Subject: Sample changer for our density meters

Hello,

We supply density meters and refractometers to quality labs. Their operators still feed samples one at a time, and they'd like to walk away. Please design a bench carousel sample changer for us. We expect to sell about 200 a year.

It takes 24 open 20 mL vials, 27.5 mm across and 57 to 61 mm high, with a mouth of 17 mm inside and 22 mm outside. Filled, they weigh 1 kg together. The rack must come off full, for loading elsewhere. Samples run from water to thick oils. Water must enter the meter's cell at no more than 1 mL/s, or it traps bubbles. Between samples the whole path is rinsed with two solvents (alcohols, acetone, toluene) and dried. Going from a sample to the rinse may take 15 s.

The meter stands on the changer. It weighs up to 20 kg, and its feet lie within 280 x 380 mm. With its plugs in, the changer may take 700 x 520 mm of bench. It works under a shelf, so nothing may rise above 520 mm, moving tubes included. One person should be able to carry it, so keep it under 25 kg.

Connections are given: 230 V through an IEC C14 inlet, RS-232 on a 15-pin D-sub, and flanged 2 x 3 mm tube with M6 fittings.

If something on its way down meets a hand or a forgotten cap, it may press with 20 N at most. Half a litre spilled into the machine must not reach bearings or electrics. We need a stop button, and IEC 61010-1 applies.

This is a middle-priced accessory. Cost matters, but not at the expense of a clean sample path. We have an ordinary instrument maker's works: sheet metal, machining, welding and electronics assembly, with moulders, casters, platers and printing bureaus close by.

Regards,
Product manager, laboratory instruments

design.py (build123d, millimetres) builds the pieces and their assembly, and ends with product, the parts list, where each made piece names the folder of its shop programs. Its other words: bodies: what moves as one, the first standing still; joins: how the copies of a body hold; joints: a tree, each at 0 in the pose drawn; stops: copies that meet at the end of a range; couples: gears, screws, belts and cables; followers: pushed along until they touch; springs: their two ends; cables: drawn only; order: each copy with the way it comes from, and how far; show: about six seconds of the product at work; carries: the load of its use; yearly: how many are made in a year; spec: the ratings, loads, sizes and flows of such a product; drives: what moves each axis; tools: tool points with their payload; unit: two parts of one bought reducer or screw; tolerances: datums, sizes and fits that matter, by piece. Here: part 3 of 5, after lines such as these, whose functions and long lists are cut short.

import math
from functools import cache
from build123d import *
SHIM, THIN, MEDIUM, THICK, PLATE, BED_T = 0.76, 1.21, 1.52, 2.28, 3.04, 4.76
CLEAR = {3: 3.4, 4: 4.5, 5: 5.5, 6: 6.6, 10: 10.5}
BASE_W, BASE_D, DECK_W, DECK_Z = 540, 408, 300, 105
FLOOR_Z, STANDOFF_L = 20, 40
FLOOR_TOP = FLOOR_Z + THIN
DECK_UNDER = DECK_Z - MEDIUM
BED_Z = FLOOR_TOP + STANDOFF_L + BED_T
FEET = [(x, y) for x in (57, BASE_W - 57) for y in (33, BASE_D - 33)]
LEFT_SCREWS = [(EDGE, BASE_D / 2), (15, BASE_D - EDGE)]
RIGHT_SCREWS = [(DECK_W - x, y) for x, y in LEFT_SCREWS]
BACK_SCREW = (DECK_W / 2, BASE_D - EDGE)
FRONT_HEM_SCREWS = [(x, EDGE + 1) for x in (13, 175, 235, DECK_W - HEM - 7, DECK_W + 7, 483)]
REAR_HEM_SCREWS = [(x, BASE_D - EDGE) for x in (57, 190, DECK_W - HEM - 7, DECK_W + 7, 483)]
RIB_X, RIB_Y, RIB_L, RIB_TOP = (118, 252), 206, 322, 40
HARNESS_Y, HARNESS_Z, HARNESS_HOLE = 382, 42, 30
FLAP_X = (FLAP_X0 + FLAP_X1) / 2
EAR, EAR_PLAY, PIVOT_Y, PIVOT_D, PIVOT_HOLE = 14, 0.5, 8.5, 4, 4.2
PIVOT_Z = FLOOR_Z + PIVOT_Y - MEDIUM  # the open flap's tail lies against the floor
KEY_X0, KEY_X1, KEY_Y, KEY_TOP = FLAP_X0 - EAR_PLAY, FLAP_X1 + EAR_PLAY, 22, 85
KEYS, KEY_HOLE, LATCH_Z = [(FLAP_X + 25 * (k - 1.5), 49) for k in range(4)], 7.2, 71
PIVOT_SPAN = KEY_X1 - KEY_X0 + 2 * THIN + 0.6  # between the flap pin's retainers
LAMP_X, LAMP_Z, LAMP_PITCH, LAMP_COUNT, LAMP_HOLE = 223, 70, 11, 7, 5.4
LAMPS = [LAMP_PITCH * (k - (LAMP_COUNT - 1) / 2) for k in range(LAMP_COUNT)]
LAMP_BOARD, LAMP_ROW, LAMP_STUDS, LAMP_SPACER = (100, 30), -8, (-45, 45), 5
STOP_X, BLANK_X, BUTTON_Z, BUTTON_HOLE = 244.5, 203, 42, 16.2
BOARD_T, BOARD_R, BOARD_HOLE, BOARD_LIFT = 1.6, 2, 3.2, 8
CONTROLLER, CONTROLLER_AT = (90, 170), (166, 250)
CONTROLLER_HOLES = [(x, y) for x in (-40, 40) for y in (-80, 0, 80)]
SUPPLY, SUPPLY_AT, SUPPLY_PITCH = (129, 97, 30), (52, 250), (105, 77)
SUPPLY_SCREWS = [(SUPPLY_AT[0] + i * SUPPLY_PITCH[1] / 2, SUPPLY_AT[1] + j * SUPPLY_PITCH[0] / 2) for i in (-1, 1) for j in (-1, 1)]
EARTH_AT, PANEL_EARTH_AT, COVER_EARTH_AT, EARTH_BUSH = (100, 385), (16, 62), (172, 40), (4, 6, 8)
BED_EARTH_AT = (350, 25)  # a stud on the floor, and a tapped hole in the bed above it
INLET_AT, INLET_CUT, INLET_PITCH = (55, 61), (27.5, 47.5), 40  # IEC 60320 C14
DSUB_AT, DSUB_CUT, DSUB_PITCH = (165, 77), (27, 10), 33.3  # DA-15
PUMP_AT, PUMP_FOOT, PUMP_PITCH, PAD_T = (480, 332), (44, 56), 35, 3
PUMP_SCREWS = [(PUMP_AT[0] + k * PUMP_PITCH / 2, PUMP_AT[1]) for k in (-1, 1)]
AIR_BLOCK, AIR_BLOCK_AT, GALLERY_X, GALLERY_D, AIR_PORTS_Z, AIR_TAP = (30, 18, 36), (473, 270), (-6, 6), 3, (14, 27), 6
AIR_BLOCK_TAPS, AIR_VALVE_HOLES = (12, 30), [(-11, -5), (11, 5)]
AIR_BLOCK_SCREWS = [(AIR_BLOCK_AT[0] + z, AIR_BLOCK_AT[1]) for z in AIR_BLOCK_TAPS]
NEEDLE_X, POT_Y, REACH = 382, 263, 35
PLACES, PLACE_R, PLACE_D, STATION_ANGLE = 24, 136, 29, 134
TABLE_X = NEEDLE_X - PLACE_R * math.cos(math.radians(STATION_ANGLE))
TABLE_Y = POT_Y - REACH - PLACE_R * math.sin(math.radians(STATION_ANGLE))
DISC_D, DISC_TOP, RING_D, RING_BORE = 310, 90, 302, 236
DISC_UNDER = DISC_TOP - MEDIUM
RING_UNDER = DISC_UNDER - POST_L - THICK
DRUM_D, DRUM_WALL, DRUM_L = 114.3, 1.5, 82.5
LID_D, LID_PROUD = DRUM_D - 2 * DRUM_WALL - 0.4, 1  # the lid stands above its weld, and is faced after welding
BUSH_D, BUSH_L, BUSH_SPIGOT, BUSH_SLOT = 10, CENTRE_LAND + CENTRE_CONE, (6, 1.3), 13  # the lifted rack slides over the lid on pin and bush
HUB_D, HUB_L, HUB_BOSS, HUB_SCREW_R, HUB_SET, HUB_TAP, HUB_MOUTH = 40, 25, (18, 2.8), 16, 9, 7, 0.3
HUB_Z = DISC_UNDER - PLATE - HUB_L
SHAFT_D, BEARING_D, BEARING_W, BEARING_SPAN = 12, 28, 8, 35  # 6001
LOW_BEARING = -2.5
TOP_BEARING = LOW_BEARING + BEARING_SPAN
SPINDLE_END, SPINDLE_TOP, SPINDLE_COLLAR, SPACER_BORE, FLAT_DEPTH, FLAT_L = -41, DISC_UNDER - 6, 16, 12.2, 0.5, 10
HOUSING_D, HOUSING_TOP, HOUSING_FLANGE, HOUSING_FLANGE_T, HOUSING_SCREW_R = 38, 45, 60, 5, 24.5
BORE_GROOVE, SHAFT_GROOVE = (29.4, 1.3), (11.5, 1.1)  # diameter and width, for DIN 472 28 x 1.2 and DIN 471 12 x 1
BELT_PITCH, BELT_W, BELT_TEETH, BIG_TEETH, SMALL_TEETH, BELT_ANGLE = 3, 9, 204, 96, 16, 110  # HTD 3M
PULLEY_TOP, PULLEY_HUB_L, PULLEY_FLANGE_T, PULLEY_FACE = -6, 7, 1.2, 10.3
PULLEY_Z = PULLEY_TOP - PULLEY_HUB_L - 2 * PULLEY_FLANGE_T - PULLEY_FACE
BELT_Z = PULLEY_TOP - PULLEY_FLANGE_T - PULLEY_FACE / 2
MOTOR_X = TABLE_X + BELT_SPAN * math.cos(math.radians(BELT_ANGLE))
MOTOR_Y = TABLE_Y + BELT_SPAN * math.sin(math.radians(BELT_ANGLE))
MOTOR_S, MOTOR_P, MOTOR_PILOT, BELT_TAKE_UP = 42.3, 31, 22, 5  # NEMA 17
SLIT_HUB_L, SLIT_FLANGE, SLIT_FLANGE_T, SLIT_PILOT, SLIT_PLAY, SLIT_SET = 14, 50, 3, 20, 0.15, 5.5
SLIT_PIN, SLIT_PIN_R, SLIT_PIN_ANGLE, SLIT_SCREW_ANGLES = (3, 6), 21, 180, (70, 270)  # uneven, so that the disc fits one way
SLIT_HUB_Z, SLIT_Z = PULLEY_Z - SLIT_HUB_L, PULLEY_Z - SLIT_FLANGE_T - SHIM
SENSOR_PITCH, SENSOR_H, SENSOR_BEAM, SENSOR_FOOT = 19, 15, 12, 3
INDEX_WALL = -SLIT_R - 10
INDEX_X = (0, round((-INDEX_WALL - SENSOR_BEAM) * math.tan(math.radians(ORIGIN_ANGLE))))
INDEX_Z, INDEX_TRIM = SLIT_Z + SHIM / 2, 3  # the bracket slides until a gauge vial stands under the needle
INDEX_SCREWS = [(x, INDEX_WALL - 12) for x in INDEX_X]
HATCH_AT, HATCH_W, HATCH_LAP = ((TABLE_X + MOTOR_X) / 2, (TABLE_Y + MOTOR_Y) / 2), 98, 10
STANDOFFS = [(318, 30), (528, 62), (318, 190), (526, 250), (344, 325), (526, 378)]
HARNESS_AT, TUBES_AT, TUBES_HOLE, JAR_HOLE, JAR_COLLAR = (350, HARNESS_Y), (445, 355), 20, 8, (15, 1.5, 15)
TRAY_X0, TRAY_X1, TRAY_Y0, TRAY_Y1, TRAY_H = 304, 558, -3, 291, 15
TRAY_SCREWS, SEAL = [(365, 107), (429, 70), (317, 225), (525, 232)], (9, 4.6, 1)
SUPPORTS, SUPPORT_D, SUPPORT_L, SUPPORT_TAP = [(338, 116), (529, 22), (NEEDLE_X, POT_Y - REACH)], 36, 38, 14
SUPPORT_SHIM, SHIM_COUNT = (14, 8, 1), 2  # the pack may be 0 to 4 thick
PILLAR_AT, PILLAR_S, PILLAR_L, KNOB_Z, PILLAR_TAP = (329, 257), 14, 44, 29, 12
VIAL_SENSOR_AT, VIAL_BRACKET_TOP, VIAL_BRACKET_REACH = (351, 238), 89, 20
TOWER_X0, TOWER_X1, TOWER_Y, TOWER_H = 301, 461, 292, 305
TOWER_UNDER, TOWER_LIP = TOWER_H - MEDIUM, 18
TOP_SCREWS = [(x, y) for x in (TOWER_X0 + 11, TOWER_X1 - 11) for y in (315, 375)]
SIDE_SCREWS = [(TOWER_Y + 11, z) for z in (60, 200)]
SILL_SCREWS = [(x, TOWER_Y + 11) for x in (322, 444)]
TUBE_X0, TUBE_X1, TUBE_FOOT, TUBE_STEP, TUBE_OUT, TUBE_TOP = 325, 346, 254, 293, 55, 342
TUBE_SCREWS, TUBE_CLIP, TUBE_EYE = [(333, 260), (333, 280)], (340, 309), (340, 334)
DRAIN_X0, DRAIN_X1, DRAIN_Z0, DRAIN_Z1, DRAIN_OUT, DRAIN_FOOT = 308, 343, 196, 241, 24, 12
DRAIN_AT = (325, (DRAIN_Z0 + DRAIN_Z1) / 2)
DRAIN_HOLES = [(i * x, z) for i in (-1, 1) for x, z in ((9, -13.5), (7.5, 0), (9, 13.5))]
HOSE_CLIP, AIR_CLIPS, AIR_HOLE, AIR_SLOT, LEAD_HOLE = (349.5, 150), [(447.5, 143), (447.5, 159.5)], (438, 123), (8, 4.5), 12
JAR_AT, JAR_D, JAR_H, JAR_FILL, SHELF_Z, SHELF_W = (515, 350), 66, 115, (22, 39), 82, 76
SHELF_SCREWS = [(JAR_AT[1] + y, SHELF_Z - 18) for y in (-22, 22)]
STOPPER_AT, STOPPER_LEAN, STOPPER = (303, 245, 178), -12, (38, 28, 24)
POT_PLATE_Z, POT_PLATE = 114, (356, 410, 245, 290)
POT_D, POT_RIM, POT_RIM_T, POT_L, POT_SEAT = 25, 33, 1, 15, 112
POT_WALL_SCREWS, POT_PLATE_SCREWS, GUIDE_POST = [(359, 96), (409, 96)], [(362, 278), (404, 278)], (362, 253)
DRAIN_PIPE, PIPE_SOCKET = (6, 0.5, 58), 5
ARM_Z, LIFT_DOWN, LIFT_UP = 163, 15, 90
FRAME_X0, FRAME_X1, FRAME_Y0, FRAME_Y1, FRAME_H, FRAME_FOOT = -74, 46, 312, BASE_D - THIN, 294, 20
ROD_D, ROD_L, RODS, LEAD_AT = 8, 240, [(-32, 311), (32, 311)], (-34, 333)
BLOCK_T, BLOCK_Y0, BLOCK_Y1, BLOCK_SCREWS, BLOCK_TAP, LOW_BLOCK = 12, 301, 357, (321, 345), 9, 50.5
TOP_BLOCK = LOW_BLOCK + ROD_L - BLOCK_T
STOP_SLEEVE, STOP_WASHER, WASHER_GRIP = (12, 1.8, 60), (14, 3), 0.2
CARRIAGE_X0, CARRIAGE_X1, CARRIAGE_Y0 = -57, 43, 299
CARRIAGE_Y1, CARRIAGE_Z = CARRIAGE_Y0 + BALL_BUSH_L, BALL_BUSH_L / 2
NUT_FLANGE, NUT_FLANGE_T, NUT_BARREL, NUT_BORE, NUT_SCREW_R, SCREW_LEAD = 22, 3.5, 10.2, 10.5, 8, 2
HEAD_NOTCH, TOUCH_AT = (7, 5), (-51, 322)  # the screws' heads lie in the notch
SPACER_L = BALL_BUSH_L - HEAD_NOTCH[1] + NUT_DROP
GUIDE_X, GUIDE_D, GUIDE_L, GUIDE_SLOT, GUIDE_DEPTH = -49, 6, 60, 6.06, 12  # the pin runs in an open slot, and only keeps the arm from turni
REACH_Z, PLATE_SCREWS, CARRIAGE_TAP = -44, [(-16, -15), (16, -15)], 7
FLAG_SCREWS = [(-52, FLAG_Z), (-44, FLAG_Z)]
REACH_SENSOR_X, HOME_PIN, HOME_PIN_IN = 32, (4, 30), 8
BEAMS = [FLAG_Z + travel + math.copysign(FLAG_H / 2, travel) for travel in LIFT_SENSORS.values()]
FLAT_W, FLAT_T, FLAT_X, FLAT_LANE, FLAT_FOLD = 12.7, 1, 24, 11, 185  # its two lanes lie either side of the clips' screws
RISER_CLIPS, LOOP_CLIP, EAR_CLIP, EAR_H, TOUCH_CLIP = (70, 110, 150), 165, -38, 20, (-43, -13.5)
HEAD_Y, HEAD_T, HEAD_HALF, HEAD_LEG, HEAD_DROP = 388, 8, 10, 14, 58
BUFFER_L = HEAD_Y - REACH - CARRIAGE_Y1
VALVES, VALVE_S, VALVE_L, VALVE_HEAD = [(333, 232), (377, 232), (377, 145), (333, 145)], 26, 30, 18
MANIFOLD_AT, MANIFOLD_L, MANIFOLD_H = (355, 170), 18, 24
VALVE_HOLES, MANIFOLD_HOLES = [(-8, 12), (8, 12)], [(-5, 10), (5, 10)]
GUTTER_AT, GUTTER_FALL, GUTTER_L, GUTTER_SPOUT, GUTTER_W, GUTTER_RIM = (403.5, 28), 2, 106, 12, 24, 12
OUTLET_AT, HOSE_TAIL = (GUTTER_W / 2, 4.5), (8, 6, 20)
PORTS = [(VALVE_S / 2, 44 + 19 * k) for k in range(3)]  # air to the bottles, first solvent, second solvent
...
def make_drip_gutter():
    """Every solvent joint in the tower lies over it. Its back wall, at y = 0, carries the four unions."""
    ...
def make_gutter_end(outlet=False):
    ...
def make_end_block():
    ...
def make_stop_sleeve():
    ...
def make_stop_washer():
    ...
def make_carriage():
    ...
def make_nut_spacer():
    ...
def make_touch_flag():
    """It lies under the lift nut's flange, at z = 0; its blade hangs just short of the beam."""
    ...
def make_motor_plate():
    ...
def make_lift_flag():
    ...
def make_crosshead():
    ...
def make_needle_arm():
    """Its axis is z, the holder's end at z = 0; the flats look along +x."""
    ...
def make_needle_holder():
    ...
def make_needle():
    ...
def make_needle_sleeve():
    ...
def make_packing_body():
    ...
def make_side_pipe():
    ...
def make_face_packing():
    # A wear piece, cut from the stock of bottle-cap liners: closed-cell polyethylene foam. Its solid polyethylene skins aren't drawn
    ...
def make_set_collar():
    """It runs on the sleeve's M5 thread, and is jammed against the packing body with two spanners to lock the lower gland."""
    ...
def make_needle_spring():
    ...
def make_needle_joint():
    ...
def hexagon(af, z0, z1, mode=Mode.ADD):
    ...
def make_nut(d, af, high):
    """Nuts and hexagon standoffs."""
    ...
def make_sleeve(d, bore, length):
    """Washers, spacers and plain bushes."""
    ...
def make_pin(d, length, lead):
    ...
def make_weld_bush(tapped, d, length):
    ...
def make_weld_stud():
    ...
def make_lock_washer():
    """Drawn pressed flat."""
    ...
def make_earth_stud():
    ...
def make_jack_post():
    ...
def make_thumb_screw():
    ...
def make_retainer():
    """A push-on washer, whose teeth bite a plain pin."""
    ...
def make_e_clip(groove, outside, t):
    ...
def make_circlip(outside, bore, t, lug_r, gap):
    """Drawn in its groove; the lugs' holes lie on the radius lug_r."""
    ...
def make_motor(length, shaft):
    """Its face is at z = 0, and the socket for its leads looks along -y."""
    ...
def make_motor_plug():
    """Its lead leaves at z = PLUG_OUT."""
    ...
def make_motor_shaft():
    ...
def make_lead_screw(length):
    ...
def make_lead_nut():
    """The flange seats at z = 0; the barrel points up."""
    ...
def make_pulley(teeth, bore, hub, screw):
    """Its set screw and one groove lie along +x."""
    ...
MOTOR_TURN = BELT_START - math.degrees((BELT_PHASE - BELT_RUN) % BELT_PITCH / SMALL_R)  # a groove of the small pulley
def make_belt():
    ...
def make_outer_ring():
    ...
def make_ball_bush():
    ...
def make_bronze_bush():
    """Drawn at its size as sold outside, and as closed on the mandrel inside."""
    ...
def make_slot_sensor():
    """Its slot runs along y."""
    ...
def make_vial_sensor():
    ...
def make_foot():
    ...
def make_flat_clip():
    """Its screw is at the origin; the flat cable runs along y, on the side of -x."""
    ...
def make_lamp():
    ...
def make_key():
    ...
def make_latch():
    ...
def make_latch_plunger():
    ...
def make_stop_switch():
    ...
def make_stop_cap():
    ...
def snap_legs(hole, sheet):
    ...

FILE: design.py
def make_blanking_plug():
    with BuildPart() as part:
        prism(windows([(0, 0)], *BLANK[:2], 1), "z", 0, BLANK[2])
        snap_legs(BUTTON_HOLE, MEDIUM)
    return part.part


def make_snap_bush(hole, sheet=BED_T):
    with BuildPart() as part:
        add(make_sleeve(hole + 3, hole - 2, 1.5))
        fillet(part.edges().group_by(Axis.Z)[-1], 0.8)
        snap_legs(hole, sheet)
    return part.part


def make_supply():
    (length, width, high), edge = SUPPLY, SUPPLY[0] / 2 - SUPPLY_STEP
    first, last = min(TERMINALS.values()) - TERMINAL_PITCH / 2, max(TERMINALS.values()) + TERMINAL_PITCH / 2
    with BuildPart() as part:
        slab(-length / 2, edge, -width / 2, width / 2, 0, high)
        slab(edge, length / 2, -width / 2, width / 2, 0, SUPPLY_TAP + 1)
        slab(edge, length / 2 - 2, first - 0.75, last + 0.75, 0, high - 5)
        for y in TERMINALS.values():
            slab(edge, length / 2, y - 4, y + 4, TERMINAL_Z - 2.5, high, CUT)
        prism(rounds([(edge + SUPPLY_STEP / 2, y) for y in TERMINALS.values()], 6.6), "z", 0, TERMINAL_Z)
        prism(slots([(12 * k - SUPPLY_STEP / 2, y) for k in range(-4, 5) for y in (-22, 22)], 36, 5), "z", high - 1, high, CUT)
        pierce("z", 0, SUPPLY_TAP, [(i * SUPPLY_PITCH[0] / 2, j * SUPPLY_PITCH[1] / 2) for i in (-1, 1) for j in (-1, 1)], 3)
    return part.part


def c14(play):
    """The mouth of an IEC 60320 C14 inlet."""
    w, h = 12.3 - play, 8.3 - play
    return outline(*[(x, INLET_PINS_AT + y) for x, y in ((-w, -h), (w, -h), (w, h - 5), (w - 5, h), (5 - w, h), (-w, h - 5))])


def make_inlet():
    floor, half = INLET_T - 16.5, INLET_PITCH / 2
    with BuildPart() as part:
        prism(outline((-15.5, -25.75, 2), (15.5, -25.75, 2), (half + 6, 0, 6), (15.5, 25.75, 2), (-15.5, 25.75, 2), (-half - 6, 0, 6)), "z", 0, INLET_T)
        prism(windows([(0, 0)], INLET_CUT[0] - 0.4, INLET_CUT[1] - 0.4, 2.3), "z", -INLET_DEPTH, 0)
        prism(c14(0), "z", floor, INLET_T, CUT)
        for x, y in INLET_PINS.values():
            slab(x - 1, x + 1, y - 2, y + 2, floor, floor + 15)
        for x, y in [INLET_PINS["earth"], (-4, INLET_SWITCH_AT), (4, INLET_SWITCH_AT)]:
            slab(x - 0.4, x + 0.4, y - 2.4, y + 2.4, -INLET_DEPTH - TAB_L, -INLET_DEPTH)
        slab(-9.6, 9.6, INLET_SWITCH_AT - 6.5, INLET_SWITCH_AT + 6.5, -1, INLET_T, CUT)
        pierce("y", INLET_SWITCH_AT - 8, INLET_SWITCH_AT + 8, [(0, 1)], 2)
        slab(-12, 12, -3.7, 4.3, INLET_T, INLET_T + 0.6)  # fuse drawer
        sink([at(x, 0, INLET_T) for x in (-half, half)], 3, INLET_T)
    return part.part


def make_rocker():
    with BuildPart() as part:
        prism(outline((-9, -1), (9, -1), (9, 6.5), (0, 4), (-9, 3.5)), "y", INLET_SWITCH_AT - 6.3, INLET_SWITCH_AT + 6.3)
        prism(rounds([(0, 1)], 2), "y", INLET_SWITCH_AT - 8, INLET_SWITCH_AT + 8)
    return part.part


def make_mains_plug():
    floor = INLET_T - 16.5
    with BuildPart() as part:
        prism(c14(0.3), "z", floor, INLET_T + 1)
        prism(windows([(0, INLET_PINS_AT)], 26, 18, 4), "z", INLET_T + 1, PLUG_L - 14)
        with Locations((0, INLET_PINS_AT, PLUG_L - 14)):
            Cone(6.5, 4.5, 14, align=UP)
        for x, y in INLET_PINS.values():
            slab(x - 0.98, x + 0.98, y - 1.98, y + 1.98, floor, floor + 16, CUT)
    return part.part


def d_shell(play):
    w, h = DSUB_CUT[0] / 2 - play, DSUB_CUT[1] / 2 - play
    return outline((1.4 - w, -h, 2), (w - 1.4, -h, 2), (w, h, 2), (-w, h, 2))


def make_data_socket():
    """Its flange lies against the panel's inside, at z = 0."""
    with BuildPart() as part:
        prism(windows([(0, 0)], 39.2, 12.5, 1), "z", -1, 0)
        prism(rounds([(k * DSUB_PITCH / 2, 0) for k in (-1, 1)], 5.5), "z", -4.5, 0)
        prism(d_shell(1), "z", -DSUB_BACK, 6)
        pierce("z", -4.5, 0, [(k * DSUB_PITCH / 2, 0) for k in (-1, 1)], 3)
    return part.part


def make_data_plug():
    front = THIN + JACK_POST
    with BuildPart() as part:
        prism(outline((-20, front), (20, front), (20, front + 14, 2), (7, HOOD_L, 2), (-7, HOOD_L, 2), (-20, front + 14, 2)), "y", -7.5, 7.5)
        prism(d_shell(0.4), "z", THIN + 0.3, front)
        prism(d_shell(1), "z", THIN, 6, CUT)
    return part.part


@cache
def make_ring_terminal():
    with BuildPart() as part:
        barrel(8, 0, RING_T)
        slab(0, 8, -1.4, 1.4, 0, RING_T)
        prism(rounds([(0, 2.15)], 4.3), "x", 7, 17)
        barrel(4.3, 0, RING_T, CUT)
    return part.part


# ---------------------------------------------------------------- bought: air and liquid
def barbs(places, bore=HOSE_BORE):
    """Spigots with a ridge, for soft hose of this bore."""
    with Locations(*places):
        barrel(1.1 * bore, 0, BARB_L - 3)
        with Locations((0, 0, BARB_L - 3)):
            Cone(0.65 * bore, 0.5 * bore, 3, align=UP)
        barrel(0.7 * bore, -2, BARB_L, CUT)


def ports(places):
    """Flat-bottom M6 ports for flanged tube."""
    with Locations(*places):
        barrel(6, -PORT_L, 0, CUT)
        barrel(TUBE_BORE, -PORT_L - 3, 0, CUT)


def make_pump():
    w, length = PUMP_FOOT
    with BuildPart() as part:
        prism(windows([(0, 0)], w, length, 4), "z", 0, PUMP_FOOT_T)
        slab(-13, 13, 5, length / 2, 0, 2 * PUMP_AXIS - 2)
        prism(rounds([(0, PUMP_AXIS)], 24), "y", -length / 2, 5)
        barbs([at(x, length / 2, PUMP_AXIS, "y") for x in (-PUMP_PORT, PUMP_PORT)])
        pierce("z", 0, PUMP_FOOT_T, [(k * PUMP_PITCH / 2, 0) for k in (-1, 1)], 3)
    return part.part

def air_stub():
    """An M5 stub under a hexagon; its captive sealing ring isn't drawn."""
    hexagon(AIR_HEX[0], 0, AIR_HEX[1])
    barrel(5, -AIR_STUB, 0)
    barrel(TUBE_BORE, -AIR_STUB, AIR_HEX[1] - 1, CUT)


@cache
def make_hose_barb():
    with BuildPart() as part:
        air_stub()
        barbs([at(0, 0, AIR_HEX[1])])
    return part.part


def make_relief_valve():
    d, high = RELIEF_VALVE
    with BuildPart() as part:
        air_stub()
        barrel(d, AIR_HEX[1], high)
        ease(part, 0.5, (d, high))
        barrel(GALLERY_D, high - 3, high, CUT)
    return part.part


def make_pressure_sensor():
    side, high = PRESSURE_SENSOR
    with BuildPart() as part:
        air_stub()
        prism(windows([(0, 0)], side, side, 2), "z", AIR_HEX[1], high)
    return part.part


def make_air_valve():
    """Its flange, at z = 0, has a seal round each port."""
    side, length = AIR_VALVE
    with BuildPart() as part:
        prism(windows([(0, 0)], AIR_BLOCK[0], side + 1, 1), "z", 0, AIR_VALVE_FLANGE)
        prism(windows([(0, 0)], side, side, 4), "z", 0, length)
        pierce("z", 0, AIR_VALVE_FLANGE, [(x, 0) for x in GALLERY_X], TUBE_BORE)
        pierce("z", 0, AIR_VALVE_FLANGE, AIR_VALVE_HOLES, CLEAR[3])
    return part.part


@cache
def make_valve():
    """Its ports, along y: shut with no current, common, open with no current."""
    with BuildPart() as part:
        prism(windows([(0, 0)], VALVE_S, VALVE_L, 1.5), "z", 0, VALVE_HEAD)
        barrel(COIL[0], VALVE_HEAD, VALVE_HEAD + COIL[1])
        ease(part, 1, (COIL[0], VALVE_HEAD + COIL[1]))
        ports([at(0, k * PORT_PITCH, 0, "-z") for k in (-1, 0, 1)])
        pierce("x", -VALVE_S, VALVE_S, VALVE_HOLES, CLEAR[3])
    return part.part


def make_manifold():
    with BuildPart() as part:
        prism(windows([(0, 0)], VALVE_S, MANIFOLD_L, 1.5), "z", 0, MANIFOLD_H)
        ports([at(0, k * PORT_PITCH / 2, MANIFOLD_H) for k in (-1, 1)])
        barbs([at(0, 0, 0, "-z")])
        pierce("y", -PORT_PITCH / 2, PORT_PITCH / 2, [(0, MANIFOLD_H - PORT_L - 2.5)], TUBE_BORE + 0.5)
        barrel(TUBE_BORE, 0, MANIFOLD_H - PORT_L - 2.5, CUT)
        pierce("x", -VALVE_S, VALVE_S, MANIFOLD_HOLES, CLEAR[3])
    return part.part


def make_drain_valve():
    """The face that is screwed to its bracket is at y = 0."""
    w, deep, high = DRAIN_VALVE
    with BuildPart() as part:
        prism(windows([(0, 0)], w, high, 2), "y", 0, deep)
        barbs([at(*DRAIN_IN, -high / 2, "-z")], DRAIN_PIPE[0] - 1)
        barbs([at(*DRAIN_WASTE, high / 2)])
        pierce("y", 0, DRAIN_TAP, DRAIN_HOLES, 3)
    return part.part


@cache
def make_union():
    with BuildPart() as part:
        hexagon(14, 0, UNION_HEAD)
        barrel(10, -UNION_L, 0)
        ports([at(0, 0, UNION_HEAD), at(0, 0, -UNION_L, "-z")])
    return part.part


def make_vent_union():
    """The two ports in its head join the one in its barrel."""
    af, high = VENT_HEAD
    cross = high - PORT_L - 2.5
    with BuildPart() as part:
        hexagon(af, 0, high)
        barrel(10, -UNION_L, 0)
        ports([*(at(k * PORT_PITCH / 2, 0, high) for k in (-1, 1)), at(0, 0, -UNION_L, "-z")])
        pierce("x", -PORT_PITCH / 2, PORT_PITCH / 2, [(0, cross)], TUBE_BORE + 0.5)
        barrel(TUBE_BORE, -UNION_L, cross, CUT)
    return part.part


def make_hose_tail():
    d, bore, length = HOSE_TAIL
    with BuildPart() as part:
        barrel(d, 0, length)
        with Locations((0, 0, length - 5), (0, 0, length - 10)):
            Cone(d / 2 + 0.5, d / 2, 5, align=UP)
        barrel(bore, 0, length, CUT)
    return part.part


@cache
def make_tube_nut():
    """It presses the tube's flange, which isn't drawn, on the port's floor."""
    d, high = TUBE_NUT
    with BuildPart() as part:
        barrel(d, 1, high)
        ease(part, 0.5, (d, high))
        barrel(6, 0.5 - PORT_L, 1)
        barrel(TUBE_D, -PORT_L, high, CUT)
    return part.part


def make_jar_base():
    with BuildPart() as part:
        barrel(JAR_D, 0, JAR_FILL[0])
        fillet(part.edges().group_by(Axis.Z)[0], 3)
        barrel(JAR_D - 2 * JAR_WALL, 5, JAR_FILL[0], CUT)
        barrel(10, -NIPPLE_L, 0)
        barbs([at(0, 0, -NIPPLE_L, "-z")])
        barrel(TUBE_BORE, -NIPPLE_L, 5, CUT)
    return part.part


def make_jar():
    with BuildPart() as part:
        barrel(JAR_D, JAR_FILL[0], JAR_H)
        fillet(part.edges().group_by(Axis.Z)[-1], 1.5)
        barrel(JAR_D - 2 * JAR_WALL, JAR_FILL[0], JAR_H - JAR_WALL, CUT)
        barrel(2, JAR_H - JAR_WALL, JAR_H, CUT)  # air inlet
    return part.part


def make_desiccant():
    with BuildPart() as part:
        barrel(JAR_D - 2 * JAR_WALL, 5, JAR_FILL[1])
        barrel(TUBE_BORE, 5, JAR_FILL[1], CUT)
    return part.part


def make_stopper():
    top, bottom, high = STOPPER
    with BuildPart() as part:
        with Locations((0, 0, -high)):
            Cone(bottom / 2, top / 2, high, align=UP)
        fillet(part.edges().filter_by(GeomType.CIRCLE), 1.2)
        barrel(STOPPER_PIPE[0] - 0.4, -high, 0, CUT)
        pierce("z", -high, 0, [STOPPER_VENT_AT], STOPPER_VENT[0] - 0.3)
    return part.part


def make_waste_sleeve():
    with BuildPart() as part:
        for bore, mode in ((None, Mode.ADD), (4, CUT)):
            for x, z, d in WASTE_SLEEVE:
                with BuildSketch(Plane.XY.offset(z)), Locations((x, 0)):
                    Circle((bore or d) / 2)
            loft(mode=mode)
        barrel(STOPPER_PIPE[0] - 0.4, 0, STOPPER_PIPE[2], CUT)
    return part.part


def make_tube_fitting(d, high, depth):
    """Its nose presses the tube's flange, which isn't drawn, on the port's floor."""
    with BuildPart() as part:
        barrel(d, 0, high)
        ease(part, 1.5, (d, high))
        barrel(6, FITTING_NOSE - depth, 0)
        barrel(4.8, -depth, FITTING_NOSE - depth)
        barrel(TUBE_D, -depth, high, CUT)
    return part.part


@cache
def make_o_ring():
    # Its gland is tightened a quarter turn past touching, which squeezes it by a fifth, and then locked; it is drawn free
    with BuildPart() as part:
        Torus(NEEDLE_D / 2 + 0.5, 0.5)
    return part.part


# ---------------------------------------------------------------- places
def bed(x=0, y=0, z=0, way="z", x_way=None):
    return at(x, y, BED_Z + z, way, x_way)


def lift(x=0, y=0, z=0, way="z", x_way=None):
    return bed(NEEDLE_X + x, y, z, way, x_way)


def carried(x=0, y=0, z=0, way="z", x_way=None):
    return lift(x, y, ARM_Z + z, way, x_way)


def axial(z, way="z"):
    """On the needle's axis."""
    return lift(0, POT_Y, z, way)


def table(x=0, y=0, z=0, way="z", turn=STATION_ANGLE):
    return bed(TABLE_X, TABLE_Y) * Rot(0, 0, turn) * at(x, y, z, way)


def face(x, z, out=0, x_way=None):
    """On the tower's face, looking forward."""
    return bed(x, TOWER_Y - out, z, "-y", x_way)


TABLE_MOTOR = bed(MOTOR_X, MOTOR_Y) * Rot(0, 0, BELT_ANGLE - 90) * at(0, 0, 0, "-z")
SMALL_PULLEY = bed(MOTOR_X, MOTOR_Y) * Rot(0, 0, BELT_ANGLE + MOTOR_TURN)
LIFT_MOTOR, REACH_MOTOR = lift(*LEAD_AT, LOW_BLOCK, "z", "-x"), carried(0, CARRIAGE_Y1, REACH_Z, "y", "-x")  # the reach motor's socket looks down
MOTOR_PLUGS = [motor * at(0, -MOTOR_S / 2, SOCKET_UP - length, "-y") for motor, length in ((TABLE_MOTOR, MOTOR_L), (LIFT_MOTOR, MOTOR_L), (REACH_MOTOR, REACH_MOTOR_L))]
TABLE_SENSORS = [table(x, INDEX_WALL, INDEX_Z, turn=0) * at(0, 0, 0, "y", "z") for x in INDEX_X]
LIFT_SENSOR_PLACES = [carried(FRAME_X0, FLAG_Y, z, "x") for z in BEAMS]
REACH_SENSOR = carried(REACH_SENSOR_X, CARRIAGE_Y1, 0, "y", "-z")
TOUCH_SENSOR = carried(*TOUCH_AT, -CARRIAGE_Z, "-z", "y")
VALVE_X = FRAME_X1 + THICK + VALVE_S / 2
VALVE_PLACES = [lift(VALVE_X, y, z, "z", "x" if y > MANIFOLD_AT[0] else "-x") for y, z in VALVES]  # the shut ports lie toward the middle
MANIFOLD_PLACE, GUTTER = lift(VALVE_X, *MANIFOLD_AT), lift(FRAME_X1 + THICK, *GUTTER_AT) * Rot(-GUTTER_FALL, 0, 0)
UNIONS = [GUTTER * at(x, 0, z, "y") for x, z in PORTS]
VALVE_PORTS = [[place * at(0, k * PORT_PITCH, 0, "-z") for k in (-1, 0, 1)] for place in VALVE_PLACES]
MANIFOLD_PORTS = [MANIFOLD_PLACE * at(0, k * PORT_PITCH / 2, MANIFOLD_H) for k in (-1, 1)]
UNION_PORTS = [union * at(0, 0, -UNION_L, "-z") for union in UNIONS]
VENT_UNION = GUTTER * at(VENT_PORT[0], -THIN, VENT_PORT[1], "-y")
VENT_INLETS, VENT_OUTLET = [VENT_UNION * at(k * PORT_PITCH / 2, 0, VENT_HEAD[1]) for k in (1, -1)], VENT_UNION * at(0, 0, -UNION_L, "-z")
HOSE_TAIL_PLACE, DOWNHILL = GUTTER * at(OUTLET_AT[0], GUTTER_SPOUT + THIN, OUTLET_AT[1], "y"), GUTTER.y_axis.direction
TUBE_NUTS = [*sum(VALVE_PORTS, []), *MANIFOLD_PORTS, *UNION_PORTS, *VENT_INLETS, VENT_OUTLET]
AIR_BLOCK_PLACE = at(*AIR_BLOCK_AT, FLOOR_TOP + AIR_BLOCK[1] / 2, "x")
AIR_BARBS, AIR_VALVE_PLACE = [AIR_BLOCK_PLACE * at(x, 0, 0, "-z") for x in GALLERY_X], AIR_BLOCK_PLACE * Pos(0, 0, AIR_BLOCK[2])
RELIEF_PLACE, PRESSURE_PLACE = (AIR_BLOCK_PLACE * at(x, AIR_BLOCK[1] / 2, z, "y") for x, z in zip(GALLERY_X, AIR_PORTS_Z))
DRAIN_VALVE_PLACE = bed(DRAIN_AT[0], TOWER_Y - DRAIN_OUT + MEDIUM, DRAIN_AT[1])
SUPPLY_PLACE, PUMP_PLACE = at(*SUPPLY_AT, FLOOR_TOP, "z", "y"), at(*PUMP_AT, FLOOR_TOP + PAD_T)
INLET, DSUB = at(INLET_AT[0], BASE_D, INLET_AT[1], "y", "-x"), at(DSUB_AT[0], BASE_D - THIN, DSUB_AT[1], "y", "-x")
CONTROLLER_PLACE = at(*CONTROLLER_AT, FLOOR_Z + BOARD_LIFT)
LAMP_BOARD_PLACE = at(LAMP_X, MEDIUM + LAMP_SPACER + BOARD_T, LAMP_Z - LAMP_ROW, "-y")
LAMP_PLACES = [LAMP_BOARD_PLACE * at(x, LAMP_ROW, BOARD_T) for x in LAMPS]
STUD_PLACES = [at(LAMP_X + x, MEDIUM, LAMP_Z - LAMP_ROW, "y") for x in LAMP_STUDS]
STOP_PLACE, KEY_PLACES = at(STOP_X, 0, BUTTON_Z, "-y"), [at(x, KEY_Y, z, "-y") for x, z in KEYS]
EARTH_STUDS = [at(*EARTH_AT, FLOOR_Z, "z", "-x"), at(PANEL_EARTH_AT[0], BASE_D, PANEL_EARTH_AT[1], "-y", "-z"), at(*BED_EARTH_AT, FLOOR_Z)]
COVER_EARTH = at(COVER_EARTH_AT[0], MEDIUM, COVER_EARTH_AT[1], "y")
# The inlet's earth goes on its stud first, under a nut of its own; the onward lead lies under a second nut.
EARTH_STACKS = [(EARTH_STUDS[0] * Pos(0, 0, THIN), (0, 90, 180)), (EARTH_STUDS[1] * Pos(0, 0, THIN), (0,)),
                (EARTH_STUDS[1] * Pos(0, 0, THIN + RING_T + LOCK_T + NUT_T), (180,)), (COVER_EARTH * Pos(0, 0, EARTH_BUSH[2]), (0,)),
                # The leads of bed and tower share a stud; the tower's other end lies under a screw of its sill.
                (EARTH_STUDS[2] * Pos(0, 0, THIN), (0, 90)), (bed(*BED_EARTH_AT, -BED_T, "-z"), (0,)), (bed(*SILL_SCREWS[0], -BED_T, "-z"), (90,))]
RING_TERMINALS = [seat * Pos(0, 0, k * RING_T) * Rot(0, 0, turn) for seat, turns in EARTH_STACKS for k, turn in enumerate(turns)]
EARTH_WASHERS = [seat * Pos(0, 0, len(turns) * RING_T) for seat, turns in EARTH_STACKS]
JAR_PLACE, STOPPER_PLACE = bed(*JAR_AT, SHELF_Z), bed(*STOPPER_AT) * Rot(0, STOPPER_LEAN, 0)
VIAL_SENSOR_PLACE = bed(*VIAL_SENSOR_AT, VIAL_BRACKET_TOP) * Rot(0, 0, math.degrees(math.atan2(POT_Y - REACH - VIAL_SENSOR_AT[1], NEEDLE_X - VIAL_SENSOR_AT[0])))
TOP_CLIP, HOSE_CLIP_PLACE = face(*TUBE_CLIP, TUBE_OUT, "-x"), face(*HOSE_CLIP)
AIR_CLIP_PLACES = [face(x, z) for x, z in AIR_CLIPS]
SEAL_PLACES = [*(bed(x, y, THIN) for x, y in TRAY_SCREWS), bed(*PILLAR_AT, 0, "-z")]
SIDE_PIPE_PLACE = axial(BODY_Z) * SIDE_PORT * Pos(0, 0, SIDE_PIPE_AT)
SIDE_FITTING_PLACE = SIDE_PIPE_PLACE * Pos(0, 0, SIDE_L)
DRAIN_PIPE_Z = POT_PLATE_Z - POT_L + PIPE_SOCKET - DRAIN_PIPE[2]
FLAT_CLIPS = [*(lift(FLAT_X, FRAME_Y1 - THICK, z, "-y") for z in RISER_CLIPS), lift(FLAT_X, FRAME_Y1 - THICK, LOOP_CLIP, "-y", "-x"),
              carried(FLAT_X, CARRIAGE_Y1 + PLATE, EAR_CLIP, "y", "-x")]
TOUCH_CLIP_PLACE = carried(TOUCH_CLIP[0], CARRIAGE_Y1, TOUCH_CLIP[1], "y", "z")
FRAME_SIDES = ((FRAME_X0 - THICK, "-x"), (FRAME_X1 + THICK, "x"))


def sensor_screws(places):
    return [place * at(k * SENSOR_PITCH / 2, 0, SENSOR_FOOT) for place in places for k in (-1, 1)]


# Fasteners by their use: the piece, and places whose z points the way that it comes from
FASTENERS = {
    "foot nuts": ("Clinch nut M5", [at(x, y, FLOOR_TOP) for x, y in FEET]),
    "floor nuts": ("Clinch nut M4", [at(x, y, FLOOR_TOP) for x, y in FRONT_HEM_SCREWS + REAR_HEM_SCREWS + HATCH_SCREWS]),
    "wall nuts": ("Clinch nut M4", [at(x, y, DECK_UNDER - THIN, "-z") for x, y in LEFT_SCREWS]),
    "partition nuts": ("Clinch nut M4", [at(x, y, DECK_UNDER - THIN, "-z") for x, y in RIGHT_SCREWS]),
    "rib nuts": ("Clinch nut M4", [at(x, y, DECK_UNDER - THIN, "-z") for x, y in DECK_RIB_SCREWS]),
    "back nut": ("Clinch nut M4", [at(*BACK_SCREW, DECK_UNDER - THIN, "-z")]),
    "inlet nuts": ("Clinch nut M3", [at(x, BASE_D - THIN, z, "-y") for x, z in INLET_SCREWS]),
    "frame nuts": ("Clinch nut M4", [bed(x, y, THICK) for x, y in FRAME_FEET]),
    "sensor nuts": ("Clinch nut M3", [lift(FRAME_X0 - THICK, y, z, "-x") for y, z in LIFT_SENSOR_NUTS]),
    "valve nuts": ("Clinch nut M3", [lift(FRAME_X1, y, z, "-x") for y, z in VALVE_NUTS]),
    "gutter nuts": ("Clinch nut M4", [lift(FRAME_X1, y, z, "-x") for y, z in GUTTER_NUTS]),
    "tie nuts": ("Clinch nut M4", [bed(x, FRAME_Y1 - THICK, z, "-y") for x, z in TIE_SCREWS]),
    "index nuts": ("Clinch nut M3", [table(x, INDEX_WALL - MEDIUM, z, "-y", 0) for x, z in INDEX_NUTS]),
    "sill nuts": ("Clinch nut M4", [bed(x, y, MEDIUM) for x, y in SILL_SCREWS]),
    "small face nuts": ("Clinch nut M3", [bed(x, TOWER_Y + MEDIUM, z, "y") for x, z in FACE_M3]),
    "face nuts": ("Clinch nut M4", [bed(x, TOWER_Y + MEDIUM, z, "y") for x, z in FACE_M4]),
    "lip nuts": ("Clinch nut M4", [bed(x, y, z, way) for x, way in ((FACE_X0 + MEDIUM, "x"), (FACE_X1 - MEDIUM, "-x")) for y, z in SIDE_SCREWS]),
    "top nuts": ("Clinch nut M4", [bed(x, y, TOWER_UNDER - THIN, "-z") for x, y in TOP_SCREWS]),
    "shelf nuts": ("Clinch nut M4", [bed(FACE_X1, y, z, "-x") for y, z in SHELF_SCREWS]),
    "feet": ("Pan screw M5x8", [at(x, y, FLOOR_Z - FOOT_SEAT, "-z") for x, y in FEET]),
    "supply": ("Pan screw M3x4", [at(x, y, FLOOR_Z, "-z") for x, y in SUPPLY_SCREWS]),
    "controller": ("Pan screw M3x6", [CONTROLLER_PLACE * at(x, y, BOARD_T) for x, y in CONTROLLER_HOLES]),
    "lamp board": ("Pan screw M3x5", [place * Pos(0, 0, LAMP_SPACER + BOARD_T) for place in STUD_PLACES]),
    "pump": ("Thread lock screw M3x8", [at(x, y, FLOOR_Z, "-z") for x, y in PUMP_SCREWS]),
    "air block": ("Pan screw M3x6", [at(x, y, FLOOR_Z, "-z") for x, y in AIR_BLOCK_SCREWS]),
    "air valve": ("Pan screw M3x8", [AIR_VALVE_PLACE * at(x, y, AIR_VALVE_FLANGE) for x, y in AIR_VALVE_HOLES]),
    "inlet": ("Countersunk screw M3x8", [at(x, BASE_D + INLET_T, z, "y") for x, z in INLET_SCREWS]),
    "hatch": ("Pan screw M4x6", [at(x, y, FLOOR_Z - THIN, "-z") for x, y in HATCH_SCREWS]),
    "cover earth": ("Pan screw M4x6", [EARTH_WASHERS[3] * Pos(0, 0, LOCK_T)]),
    "bed earth": ("Pan screw M4x6", [EARTH_WASHERS[5] * Pos(0, 0, LOCK_T)]),
    "rear hem": ("Pan screw M4x6", [at(x, y, FLOOR_Z - THIN, "-z") for x, y in REAR_HEM_SCREWS]),
    "front hem": ("Pan screw M4x6", [at(x, y, FLOOR_Z - MEDIUM, "-z") for x, y in FRONT_HEM_SCREWS]),
    "deck": ("Pan screw M4x6", [at(x, y, DECK_Z) for x, y in DECK_SCREWS]),
    "standoff heads": ("Countersunk screw M4x12", [bed(x, y) for x, y in STANDOFFS]),
    "standoff feet": ("Pan screw M4x8", [at(x, y, FLOOR_Z, "-z") for x, y in STANDOFFS]),
    "housing": ("Pan screw M4x10", [bed(x, y, HOUSING_FLANGE_T) for x, y in HOUSING_SCREWS]),
    "table motor": ("Thread lock screw M3x8", [bed(x, y, -BED_T, "-z") for x, y in TABLE_MOTOR_SCREWS]),
    "table sensors": ("Pan screw M3x6", sensor_screws(TABLE_SENSORS)),
    "index bracket": ("Pan screw M4x6", [table(x, y, -BED_T - MEDIUM, "-z", 0) for x, y in INDEX_SCREWS]),
    "tray": ("Pan screw M4x8", [place * Pos(0, 0, SEAL[2]) for place in SEAL_PLACES[:-1]]),
    "pillar": ("Pan screw M4x10", [SEAL_PLACES[-1] * Pos(0, 0, SEAL[2])]),
    "frame": ("Pan screw M4x10", [bed(x, y, -BED_T, "-z") for x, y in FRAME_FEET]),
    "sill": ("Pan screw M4x10", [EARTH_WASHERS[6] * Pos(0, 0, LOCK_T), bed(*SILL_SCREWS[1], -BED_T, "-z")]),
    "blocks": ("Pan screw M4x10", [lift(x, y, z, way) for x, way in FRAME_SIDES for y, z in FRAME_BLOCK_SCREWS]),
    "rods": ("Thread lock set screw M4x6", [lift(x, BLOCK_Y0, z + BLOCK_T / 2, "-y") for z in (LOW_BLOCK, TOP_BLOCK) for x, _ in RODS]),
    "lift motor": ("Thread lock cap screw M3x16", [lift(x, y, LOW_BLOCK + BLOCK_T) for x, y in LIFT_MOTOR_HOLES]),
    "lift sensors": ("Pan screw M3x8", sensor_screws(LIFT_SENSOR_PLACES)),
    "valves": ("Pan screw M3x30", [lift(FRAME_X1 + THICK + VALVE_S, y, z, "x") for y, z in VALVE_NUTS]),
    "gutter": ("Pan screw M4x6", [lift(FRAME_X1 + THICK + THIN, y, z, "x") for y, z in GUTTER_NUTS]),
    "frame clips": ("Pan screw M3x5", [place * Pos(0, 0, FLAT_CLIP_T) for place in FLAT_CLIPS[:-1]]),
    "ear clip": ("Thread lock screw M3x6", [FLAT_CLIPS[-1] * Pos(0, 0, FLAT_CLIP_T)]),
    "carriage clip": ("Pan screw M4x8", [TOUCH_CLIP_PLACE * Pos(0, 0, CLIP_LEGS)]),
    "tower sides": ("Pan screw M4x6", [bed(x, y, z, way) for x, way in ((TOWER_X0, "-x"), (TOWER_X1, "x")) for y, z in SIDE_SCREWS]),
    "tower top": ("Pan screw M4x6", [bed(x, y, TOWER_H) for x, y in TOP_SCREWS]),
    "tower back": ("Pan screw M4x6", [bed(x, BASE_D, z, "y") for x, z in TIE_SCREWS]),
    "shelf": ("Pan screw M4x6", [bed(TOWER_X1 + MEDIUM, y, z, "x") for y, z in SHELF_SCREWS]),
    "brackets": ("Pan screw M3x6", [face(x, z, MEDIUM) for x, z in FACE_M3]),
    "drain valve": ("Pan screw M3x8", [face(x, z, DRAIN_OUT) for x, z in DRAIN_VALVE_SCREWS]),
    "clips": ("Pan screw M4x8", [place * at(0, 0, CLIP_LEGS) for place in (TOP_CLIP, HOSE_CLIP_PLACE, *AIR_CLIP_PLACES)]),
    "pot bracket": ("Pan screw M4x6", [face(x, z, THICK) for x, z in POT_WALL_SCREWS]),
    "pot plate": ("Pan screw M4x10", [bed(x, y, POT_PLATE_Z) for x, y in POT_PLATE_SCREWS]),
    "guard post": ("Pan screw M3x8", [bed(*GUIDE_POST, POT_PLATE_Z)]),
    "small pulley": ("Thread lock set screw M3x4", [SMALL_PULLEY * at(MOTOR_SHAFT / 2 - FLAT_DEPTH + 4, 0, PULLEY_Z + PULLEY_HUB_L / 2, "x")]),
    "big pulley": ("Thread lock set screw M4x10", [table(SHAFT_D / 2 - FLAT_DEPTH + 10, 0, PULLEY_Z + PULLEY_HUB_L / 2, "x")]),
    "slit hub": ("Thread lock set screw M4x4", [table(SHAFT_D / 2 - FLAT_DEPTH + 4, 0, SLIT_HUB_Z + SLIT_SET, "x")]),
    "slit disc": ("Thread lock screw M3x6", [table(x, y, SLIT_Z, "-z") for x, y in SLIT_SCREWS]),
    "hub": ("Thread lock set screw M5x12", [table(SHAFT_D / 2 - FLAT_DEPTH + 12, 0, HUB_Z + HUB_SET, "x")]),
    "lid": ("Thread lock countersunk screw M3x8", [table(x, y, DISC_UNDER) for x, y in HUB_HOLES]),
    "post heads": ("Thread lock screw M3x8", [table(x, y, DISC_TOP) for x, y in POST_SPOTS]),
    "post feet": ("Thread lock countersunk screw M3x8", [table(x, y, RING_UNDER, "-z") for x, y in POST_SPOTS]),
    "handle": ("Thread lock small head screw M4x10", [table(*HANDLE_FEET[0], DISC_UNDER - BUSH_L, "-z"), table(*HANDLE_FEET[1], DISC_UNDER, "-z")]),
    "lift nut": ("Thread lock cap screw M3x45", [carried(x, y, SPACER_L - CARRIAGE_Z) for x, y in LIFT_NUT_HOLES]),
    "touch flag": ("Thread lock screw M3x4", [carried(x, y, -CARRIAGE_Z - NUT_FLANGE_T - SHIM, "-z") for x, y in TOUCH_FLAG_HOLES]),
    "touch sensor": ("Pan screw M3x8", sensor_screws([TOUCH_SENSOR])),
    "motor plate": ("Thread lock screw M4x10", [carried(x, CARRIAGE_Y1 + PLATE, z, "y") for x, z in PLATE_SCREWS]),
    "reach motor": ("Thread lock screw M3x6", [carried(x, CARRIAGE_Y1 + PLATE, z, "y") for x, z in REACH_MOTOR_HOLES]),
    "flag": ("Thread lock screw M3x6", [carried(x, CARRIAGE_Y1 + SHIM, z, "y") for x, z in FLAG_SCREWS]),
    "reach sensor": ("Pan screw M3x8", sensor_screws([REACH_SENSOR])),
    "reach nut": ("Thread lock screw M3x12", [carried(x, HEAD_Y + HEAD_T, z, "y") for x, z in REACH_NUT_HOLES]),
    "crosshead": ("Thread lock set screw M4x6", [carried(0, HEAD_Y + HEAD_T / 2, ARM_D / 2 - FLAT_DEPTH + 6)]),
    "holder": ("Thread lock set screw M3x4", [carried(0, POT_Y + HOLDER_CLAMP, ARM_D / 2 - FLAT_DEPTH + 4)]),
}
CLINCHED = {"Chassis-1": ("foot nuts", "floor nuts", "wall nuts"), "Partition-1": ("partition nuts",), "Deck rib-2": ("rib nuts",),
            "Rear panel-1": ("back nut", "inlet nuts"), "Tower cover-1": ("top nuts", "shelf nuts"), "Index bracket-1": ("index nuts",),
            "Lift frame-1": ("frame nuts", "sensor nuts", "valve nuts", "gutter nuts", "tie nuts"),
            "Tower front-1": ("sill nuts", "small face nuts", "face nuts", "lip nuts")}


def places(piece):
    return [place for name, spots in FASTENERS.values() if name == piece for place in spots]


if __name__ == "__main__":
    rib, end_block, support, post = make_deck_rib(), make_end_block(), make_ring_support(), make_post()
    stop_sleeve, stop_washer, tray_side, nut_spacer = make_stop_sleeve(), make_stop_washer(), make_tray_side(), make_nut_spacer()
    assembly = Compound(children=[
        Location() * make_chassis(),  # Chassis-1

        at(*HATCH_AT, FLOOR_Z - THIN) * Rot(0, 0, BELT_ANGLE) * make_belt_hatch(),  # Belt hatch-1
        Location() * make_partition(),  # Partition-1
        *[at(x, RIB_Y, FLOOR_TOP) * rib for x in RIB_X],  # Deck rib
        Location() * make_key_box(),  # Key box-1
        Location() * make_flap(),  # Flap-1
        at(FLAP_X, PIVOT_Y, PIVOT_Z, "x") * make_flap_pin(),  # Flap pin-1
        *[at(FLAP_X + k * PIVOT_SPAN / 2, PIVOT_Y, PIVOT_Z, way) * make_retainer() for k, way in ((-1, "-x"), (1, "x"))],  # Pin retainer
        at(FLAP_X, KEY_Y, LATCH_Z, "-y") * make_latch(),  # Push latch-1
        at(FLAP_X, MEDIUM, LATCH_Z, "y") * make_latch_plunger(),  # Latch plunger-1
        *[place * make_nut(10, 16, 5) for place in (at(FLAP_X, KEY_Y + THIN, LATCH_Z, "y"), JAR_PLACE * at(0, 0, -MEDIUM, "-z"))],  # Thin nut M10
        *[place * make_key() for place in KEY_PLACES],  # Key
        *[place * make_nut(7, 10, 2) for place in KEY_PLACES],  # Key nut
        *[at(x, y, FLOOR_Z) * make_foot() for x, y in FEET],  # Foot
        *[place * make_earth_stud() for place in EARTH_STUDS],  # Earth stud
        *[place * make_ring_terminal() for place in RING_TERMINALS],  # Ring terminal
        *[place * make_lock_washer() for place in EARTH_WASHERS],  # Lock washer
        *[place * Pos(0, 0, LOCK_T) * make_nut(4, 7, NUT_T) for place in EARTH_WASHERS[:3] + EARTH_WASHERS[4:5]],  # Earth nut
        SUPPLY_PLACE * make_supply(),  # Power supply-1
        *[at(x, y, FLOOR_Z) * make_sleeve(4.2, 3, BOARD_LIFT) for x, y in CONTROLLER_POSTS],  # Board standoff
        CONTROLLER_PLACE * make_controller(),  # Controller board-1
        at(*PUMP_AT, FLOOR_TOP) * make_pump_pad(),  # Pump pad-1
        PUMP_PLACE * make_pump(),  # Air pump-1
        AIR_BLOCK_PLACE * make_air_block(),  # Air block-1
        *[place * make_hose_barb() for place in AIR_BARBS],  # Hose barb
        RELIEF_PLACE * make_relief_valve(),  # Relief valve-1
        PRESSURE_PLACE * make_pressure_sensor(),  # Pressure sensor-1
        AIR_VALVE_PLACE * make_air_valve(),  # Air valve-1
        at(DECK_W, HARNESS_Y, HARNESS_Z, "x") * make_snap_bush(HARNESS_HOLE, THIN),  # Partition bush-1
        Location() * make_rear_panel(),  # Rear panel-1
        INLET * make_inlet(),  # Mains inlet-1
        INLET * make_rocker(),  # Mains switch-1
        INLET * make_mains_plug(),  # Mains plug-1
        DSUB * make_data_socket(),  # Data socket-1
        *[at(x, BASE_D, z, "y") * make_jack_post() for x, z in DSUB_SCREWS],  # Jack post
        DSUB * make_data_plug(),  # Data plug-1
        Location() * make_base_cover(),  # Base cover-1
        *[place * make_weld_bush(3, 5, LAMP_SPACER) for place in STUD_PLACES],  # Weld bush
        COVER_EARTH * make_weld_bush(*EARTH_BUSH),  # Earth bush-1
        LAMP_BOARD_PLACE * make_lamp_board(),  # Lamp board-1
        LAMP_PLACES[0] * make_lamp(),  # Amber LED-1
        *[place * make_lamp() for place in LAMP_PLACES[1:]],  # Green LED
        STOP_PLACE * make_stop_switch(),  # Stop switch-1
        STOP_PLACE * make_stop_cap(),  # Stop button-1
        STOP_PLACE * at(0, 0, -MEDIUM, "-z") * make_nut(16, 19, 2.5),  # Panel nut-1
        at(BLANK_X, 0, BUTTON_Z, "-y") * make_blanking_plug(),  # Blanking plug-1
        *[at(x, y, FLOOR_TOP) * make_nut(4, 7, STANDOFF_L) for x, y in STANDOFFS],  # Bed standoff
        bed() * make_bed_plate(),  # Bed plate-1
        bed(*HARNESS_AT) * make_snap_bush(HARNESS_HOLE),  # Harness bush-1
        bed(*TUBES_AT) * make_snap_bush(TUBES_HOLE),  # Tube bush-1
        bed(*JAR_AT) * make_snap_bush(JAR_HOLE),  # Jar bush-1
        bed(*JAR_AT) * make_jar_collar(),  # Jar collar-1
        bed() * make_tray(),  # Tray-1
        *[bed(x) * tray_side for x in (TRAY_X0, TRAY_X1 - THIN)],  # Tray side
        table(z=THIN) * make_tray_collar(),  # Tray collar-1
        *[place * make_sleeve(*SEAL) for place in SEAL_PLACES],  # Bonded seal
        *[bed(x, y, THIN) * make_weld_stud() for x, y in SUPPORTS],  # Weld stud
        *[bed(x, y, THIN + k * SUPPORT_SHIM[2]) * make_sleeve(*SUPPORT_SHIM) for k in range(SHIM_COUNT) for x, y in SUPPORTS],  # Shim ring
        *[bed(x, y, THIN + SHIM_COUNT * SUPPORT_SHIM[2]) * support for x, y in SUPPORTS],  # Ring support
        bed(*PILLAR_AT, THIN) * make_sensor_pillar(),  # Sensor pillar-1
        bed() * make_sensor_bracket(),  # Sensor bracket-1
        bed(PILLAR_AT[0], PILLAR_AT[1] - PILLAR_S / 2 - MEDIUM, KNOB_Z, "-y") * make_thumb_screw(),  # Thumb screw-1
        VIAL_SENSOR_PLACE * make_vial_sensor(),  # Vial sensor-1
        bed(*VIAL_SENSOR_AT, VIAL_BRACKET_TOP - MEDIUM, "-z") * make_nut(6, 10, 3),  # Thin nut M6-1
        table(turn=0) * make_bearing_housing(),  # Bearing housing-1
        *[table(z=z) * make_outer_ring() for z in (LOW_BEARING, TOP_BEARING)],  # Bearing outer ring
        *[table(z=z) * make_sleeve(INNER_RING, SHAFT_D, BEARING_W) for z in (LOW_BEARING, TOP_BEARING)],  # Bearing inner ring
        table(z=LOW_BEARING + BEARING_W) * make_bearing_spacer(),  # Bearing spacer-1
        table(z=LOW_BEARING + BEARING_W) * make_inner_spacer(),  # Inner spacer-1
        table(z=TOP_BEARING + BEARING_W) * make_circlip(BORE_GROOVE[0], 24.4, 1.2, 11.8, 5.4),  # Bore circlip-1
        table() * make_spindle(),  # Spindle-1
        table(z=LOW_BEARING - 1) * make_circlip(14.6, SHAFT_GROOVE[0], 1, 7.4, 3.3),  # Shaft circlip-1
        table(z=PULLEY_Z) * make_pulley(BIG_TEETH, SHAFT_D, BIG_HUB, 4),  # Table pulley-1
        table(z=SLIT_HUB_Z) * make_slit_hub(),  # Slit hub-1
        table(*SLIT_PIN_AT, PULLEY_Z, "-z") * make_pin(*SLIT_PIN, 0.3),  # Slit pin-1
        table(z=SLIT_Z) * make_slit_disc(),  # Slit disc-1
        table(turn=0) * make_index_bracket(),  # Index bracket-1
        *[place * make_slot_sensor() for place in [*TABLE_SENSORS, *LIFT_SENSOR_PLACES, REACH_SENSOR, TOUCH_SENSOR]],  # Home sensor
        TABLE_MOTOR * make_motor(MOTOR_L, MOTOR_SHAFT),  # Table motor-1
        SMALL_PULLEY * at(0, 0, 0, "-z") * make_motor_shaft(),  # Table motor shaft-1
        SMALL_PULLEY * Pos(0, 0, PULLEY_Z) * make_pulley(SMALL_TEETH, MOTOR_SHAFT, SMALL_HUB, 3),  # Motor pulley-1
        table(z=BELT_Z, turn=BELT_ANGLE) * make_belt(),  # Timing belt-1
        table(z=HUB_Z) * make_table_hub(),  # Table hub-1
        table(z=DISC_UNDER - LID_PROUD - DRUM_L) * make_drum(),  # Drum-1
        table(z=DISC_UNDER - PLATE) * make_drum_lid(),  # Drum lid-1
        table(z=DISC_UNDER - PLATE) * make_slot_cover(),  # Slot cover-1
        table(z=DISC_UNDER) * make_disc(),  # Rack disc-1
        table(z=RING_UNDER) * make_ring(),  # Rack ring-1
        *[table(x, y, RING_UNDER + THICK) * post for x, y in POST_SPOTS],  # Rack post
        table(z=DISC_TOP) * make_handle(),  # Handle-1
        table(z=DISC_UNDER) * make_centre_pin(),  # Centre pin-1
        table(*HANDLE_FEET[0], DISC_UNDER) * make_locating_bush(),  # Locating bush-1
        lift() * make_lift_frame(),  # Lift frame-1
        *[lift(z=z) * end_block for z in (LOW_BLOCK, TOP_BLOCK)],  # End block
        *[lift(x, y, LOW_BLOCK) * make_pin(ROD_D, ROD_L, 0.5) for x, y in RODS],  # Guide rod
        *[lift(x, y, LOW_BLOCK + BLOCK_T) * stop_sleeve for x, y in RODS],  # Stop sleeve
        *[lift(x, y, z) * stop_washer for z in (LOW_BLOCK + BLOCK_T + STOP_SLEEVE[2], TOP_BLOCK - STOP_WASHER[1]) for x, y in RODS],  # Stop washer
        LIFT_MOTOR * make_motor(MOTOR_L, LEAD_D),  # Lift motor-1
        LIFT_MOTOR * make_lead_screw(LIFT_SCREW_L),  # Lift screw-1
        carried(*LEAD_AT, -CARRIAGE_Z) * make_lead_nut(),  # Lift nut-1
        *[carried(x, y, -CARRIAGE_Z) * nut_spacer for x, y in LIFT_NUT_HOLES],  # Nut spacer
        carried(z=-CARRIAGE_Z - NUT_FLANGE_T) * make_touch_flag(),  # Touch flag-1
        *[place * make_valve() for place in VALVE_PLACES],  # Valve
        MANIFOLD_PLACE * make_manifold(),  # Air manifold-1
        GUTTER * make_drip_gutter(),  # Drip gutter-1
        GUTTER * Pos(0, -GUTTER_L - THIN) * make_gutter_end(),  # Gutter end-1
        GUTTER * Pos(0, GUTTER_SPOUT) * make_gutter_end(outlet=True),  # Gutter outlet-1
        HOSE_TAIL_PLACE * make_hose_tail(),  # Hose tail-1
        VENT_UNION * make_vent_union(),  # Vent union-1
        *[place * make_union() for place in UNIONS],  # Bulkhead union
        *[place * at(0, 0, -THIN, "-z") * make_nut(10, 14, 3) for place in [*UNIONS, VENT_UNION]],  # Union nut
        *[place * make_tube_nut() for place in TUBE_NUTS],  # Tube nut
        carried() * make_carriage(),  # Carriage-1
        *[carried(x, y, -CARRIAGE_Z) * make_ball_bush() for x, y in RODS],  # Ball bush
        *[carried(0, y, 0, way) * make_bronze_bush() for y, way in ((CARRIAGE_Y0, "y"), (CARRIAGE_Y1, "-y"))],  # Bronze bush
        *[place * make_flat_clip() for place in FLAT_CLIPS],  # Flat clip
        carried(0, CARRIAGE_Y1) * make_motor_plate(),  # Motor plate-1
        carried(0, CARRIAGE_Y1) * make_lift_flag(),  # Lift flag-1
        REACH_MOTOR * make_motor(REACH_MOTOR_L, LEAD_D),  # Reach motor-1
        REACH_MOTOR * make_lead_screw(REACH_SCREW_L),  # Reach screw-1
        *[place * make_motor_plug() for place in MOTOR_PLUGS],  # Motor plug
        carried(0, HEAD_Y, REACH_Z, "y") * make_lead_nut(),  # Reach nut-1
        carried(0, HEAD_Y) * make_crosshead(),  # Crosshead-1
        carried(GUIDE_X, HEAD_Y + HEAD_T, 0, "-y") * make_pin(GUIDE_D, GUIDE_L, 0.6),  # Guide pin-1
        carried(HEAD_LEG - HOME_PIN_IN, HEAD_Y + HEAD_T / 2, 0, "x") * make_pin(*HOME_PIN, 0.4),  # Home pin-1
        carried(0, ARM_Y0, 0, "y", "z") * make_needle_arm(),  # Needle arm-1
        carried(0, HEAD_Y, 0, "-y") * make_sleeve(STOP_WASHER[0], ARM_D - WASHER_GRIP, BUFFER_L),  # Reach buffer-1
        axial(ARM_Z) * make_needle_holder(),  # Needle holder-1
        axial(NEEDLE_TIP) * make_needle(),  # Needle-1
        axial(SLEEVE_Z) * make_needle_sleeve(),  # Needle sleeve-1
        axial(POT_SEAT) * make_face_packing(),  # Face packing-1
        axial(BODY_Z) * make_packing_body(),  # Packing body-1
        SIDE_PIPE_PLACE * make_side_pipe(),  # Side pipe-1
        SIDE_FITTING_PLACE * make_tube_fitting(*SIDE_FITTING),  # Side fitting-1
        *[axial(z) * make_o_ring() for z in (SLEEVE_Z - SQUEEZED / 2, SLEEVE_Z + SLEEVE_L + SQUEEZED / 2)],  # O-ring
        axial(BODY_Z + BODY_L) * make_set_collar(),  # Set collar-1
        axial(SPRING_Z) * make_needle_spring(),  # Needle spring-1
        axial(SPRING_Z + SPRING_L) * make_sleeve(10, 5.3, WASHER_T),  # Spring washer-1
        lift(0, POT_Y, HOLDER_TOP, "z", "y") * make_e_clip(CLIP_GROOVE[0], 9, 0.7),  # Needle clip-1
        axial(JOINT_Z, "-z") * make_nut(5, 8, 2.5),  # Lock nut-1
        axial(JOINT_Z) * make_needle_joint(),  # Needle joint-1
        axial(JOINT_Z + JOINT_L) * make_tube_fitting(*FITTING),  # Tube fitting-1
        bed() * make_tower_front(),  # Tower front-1
        bed() * make_tower_cover(),  # Tower cover-1
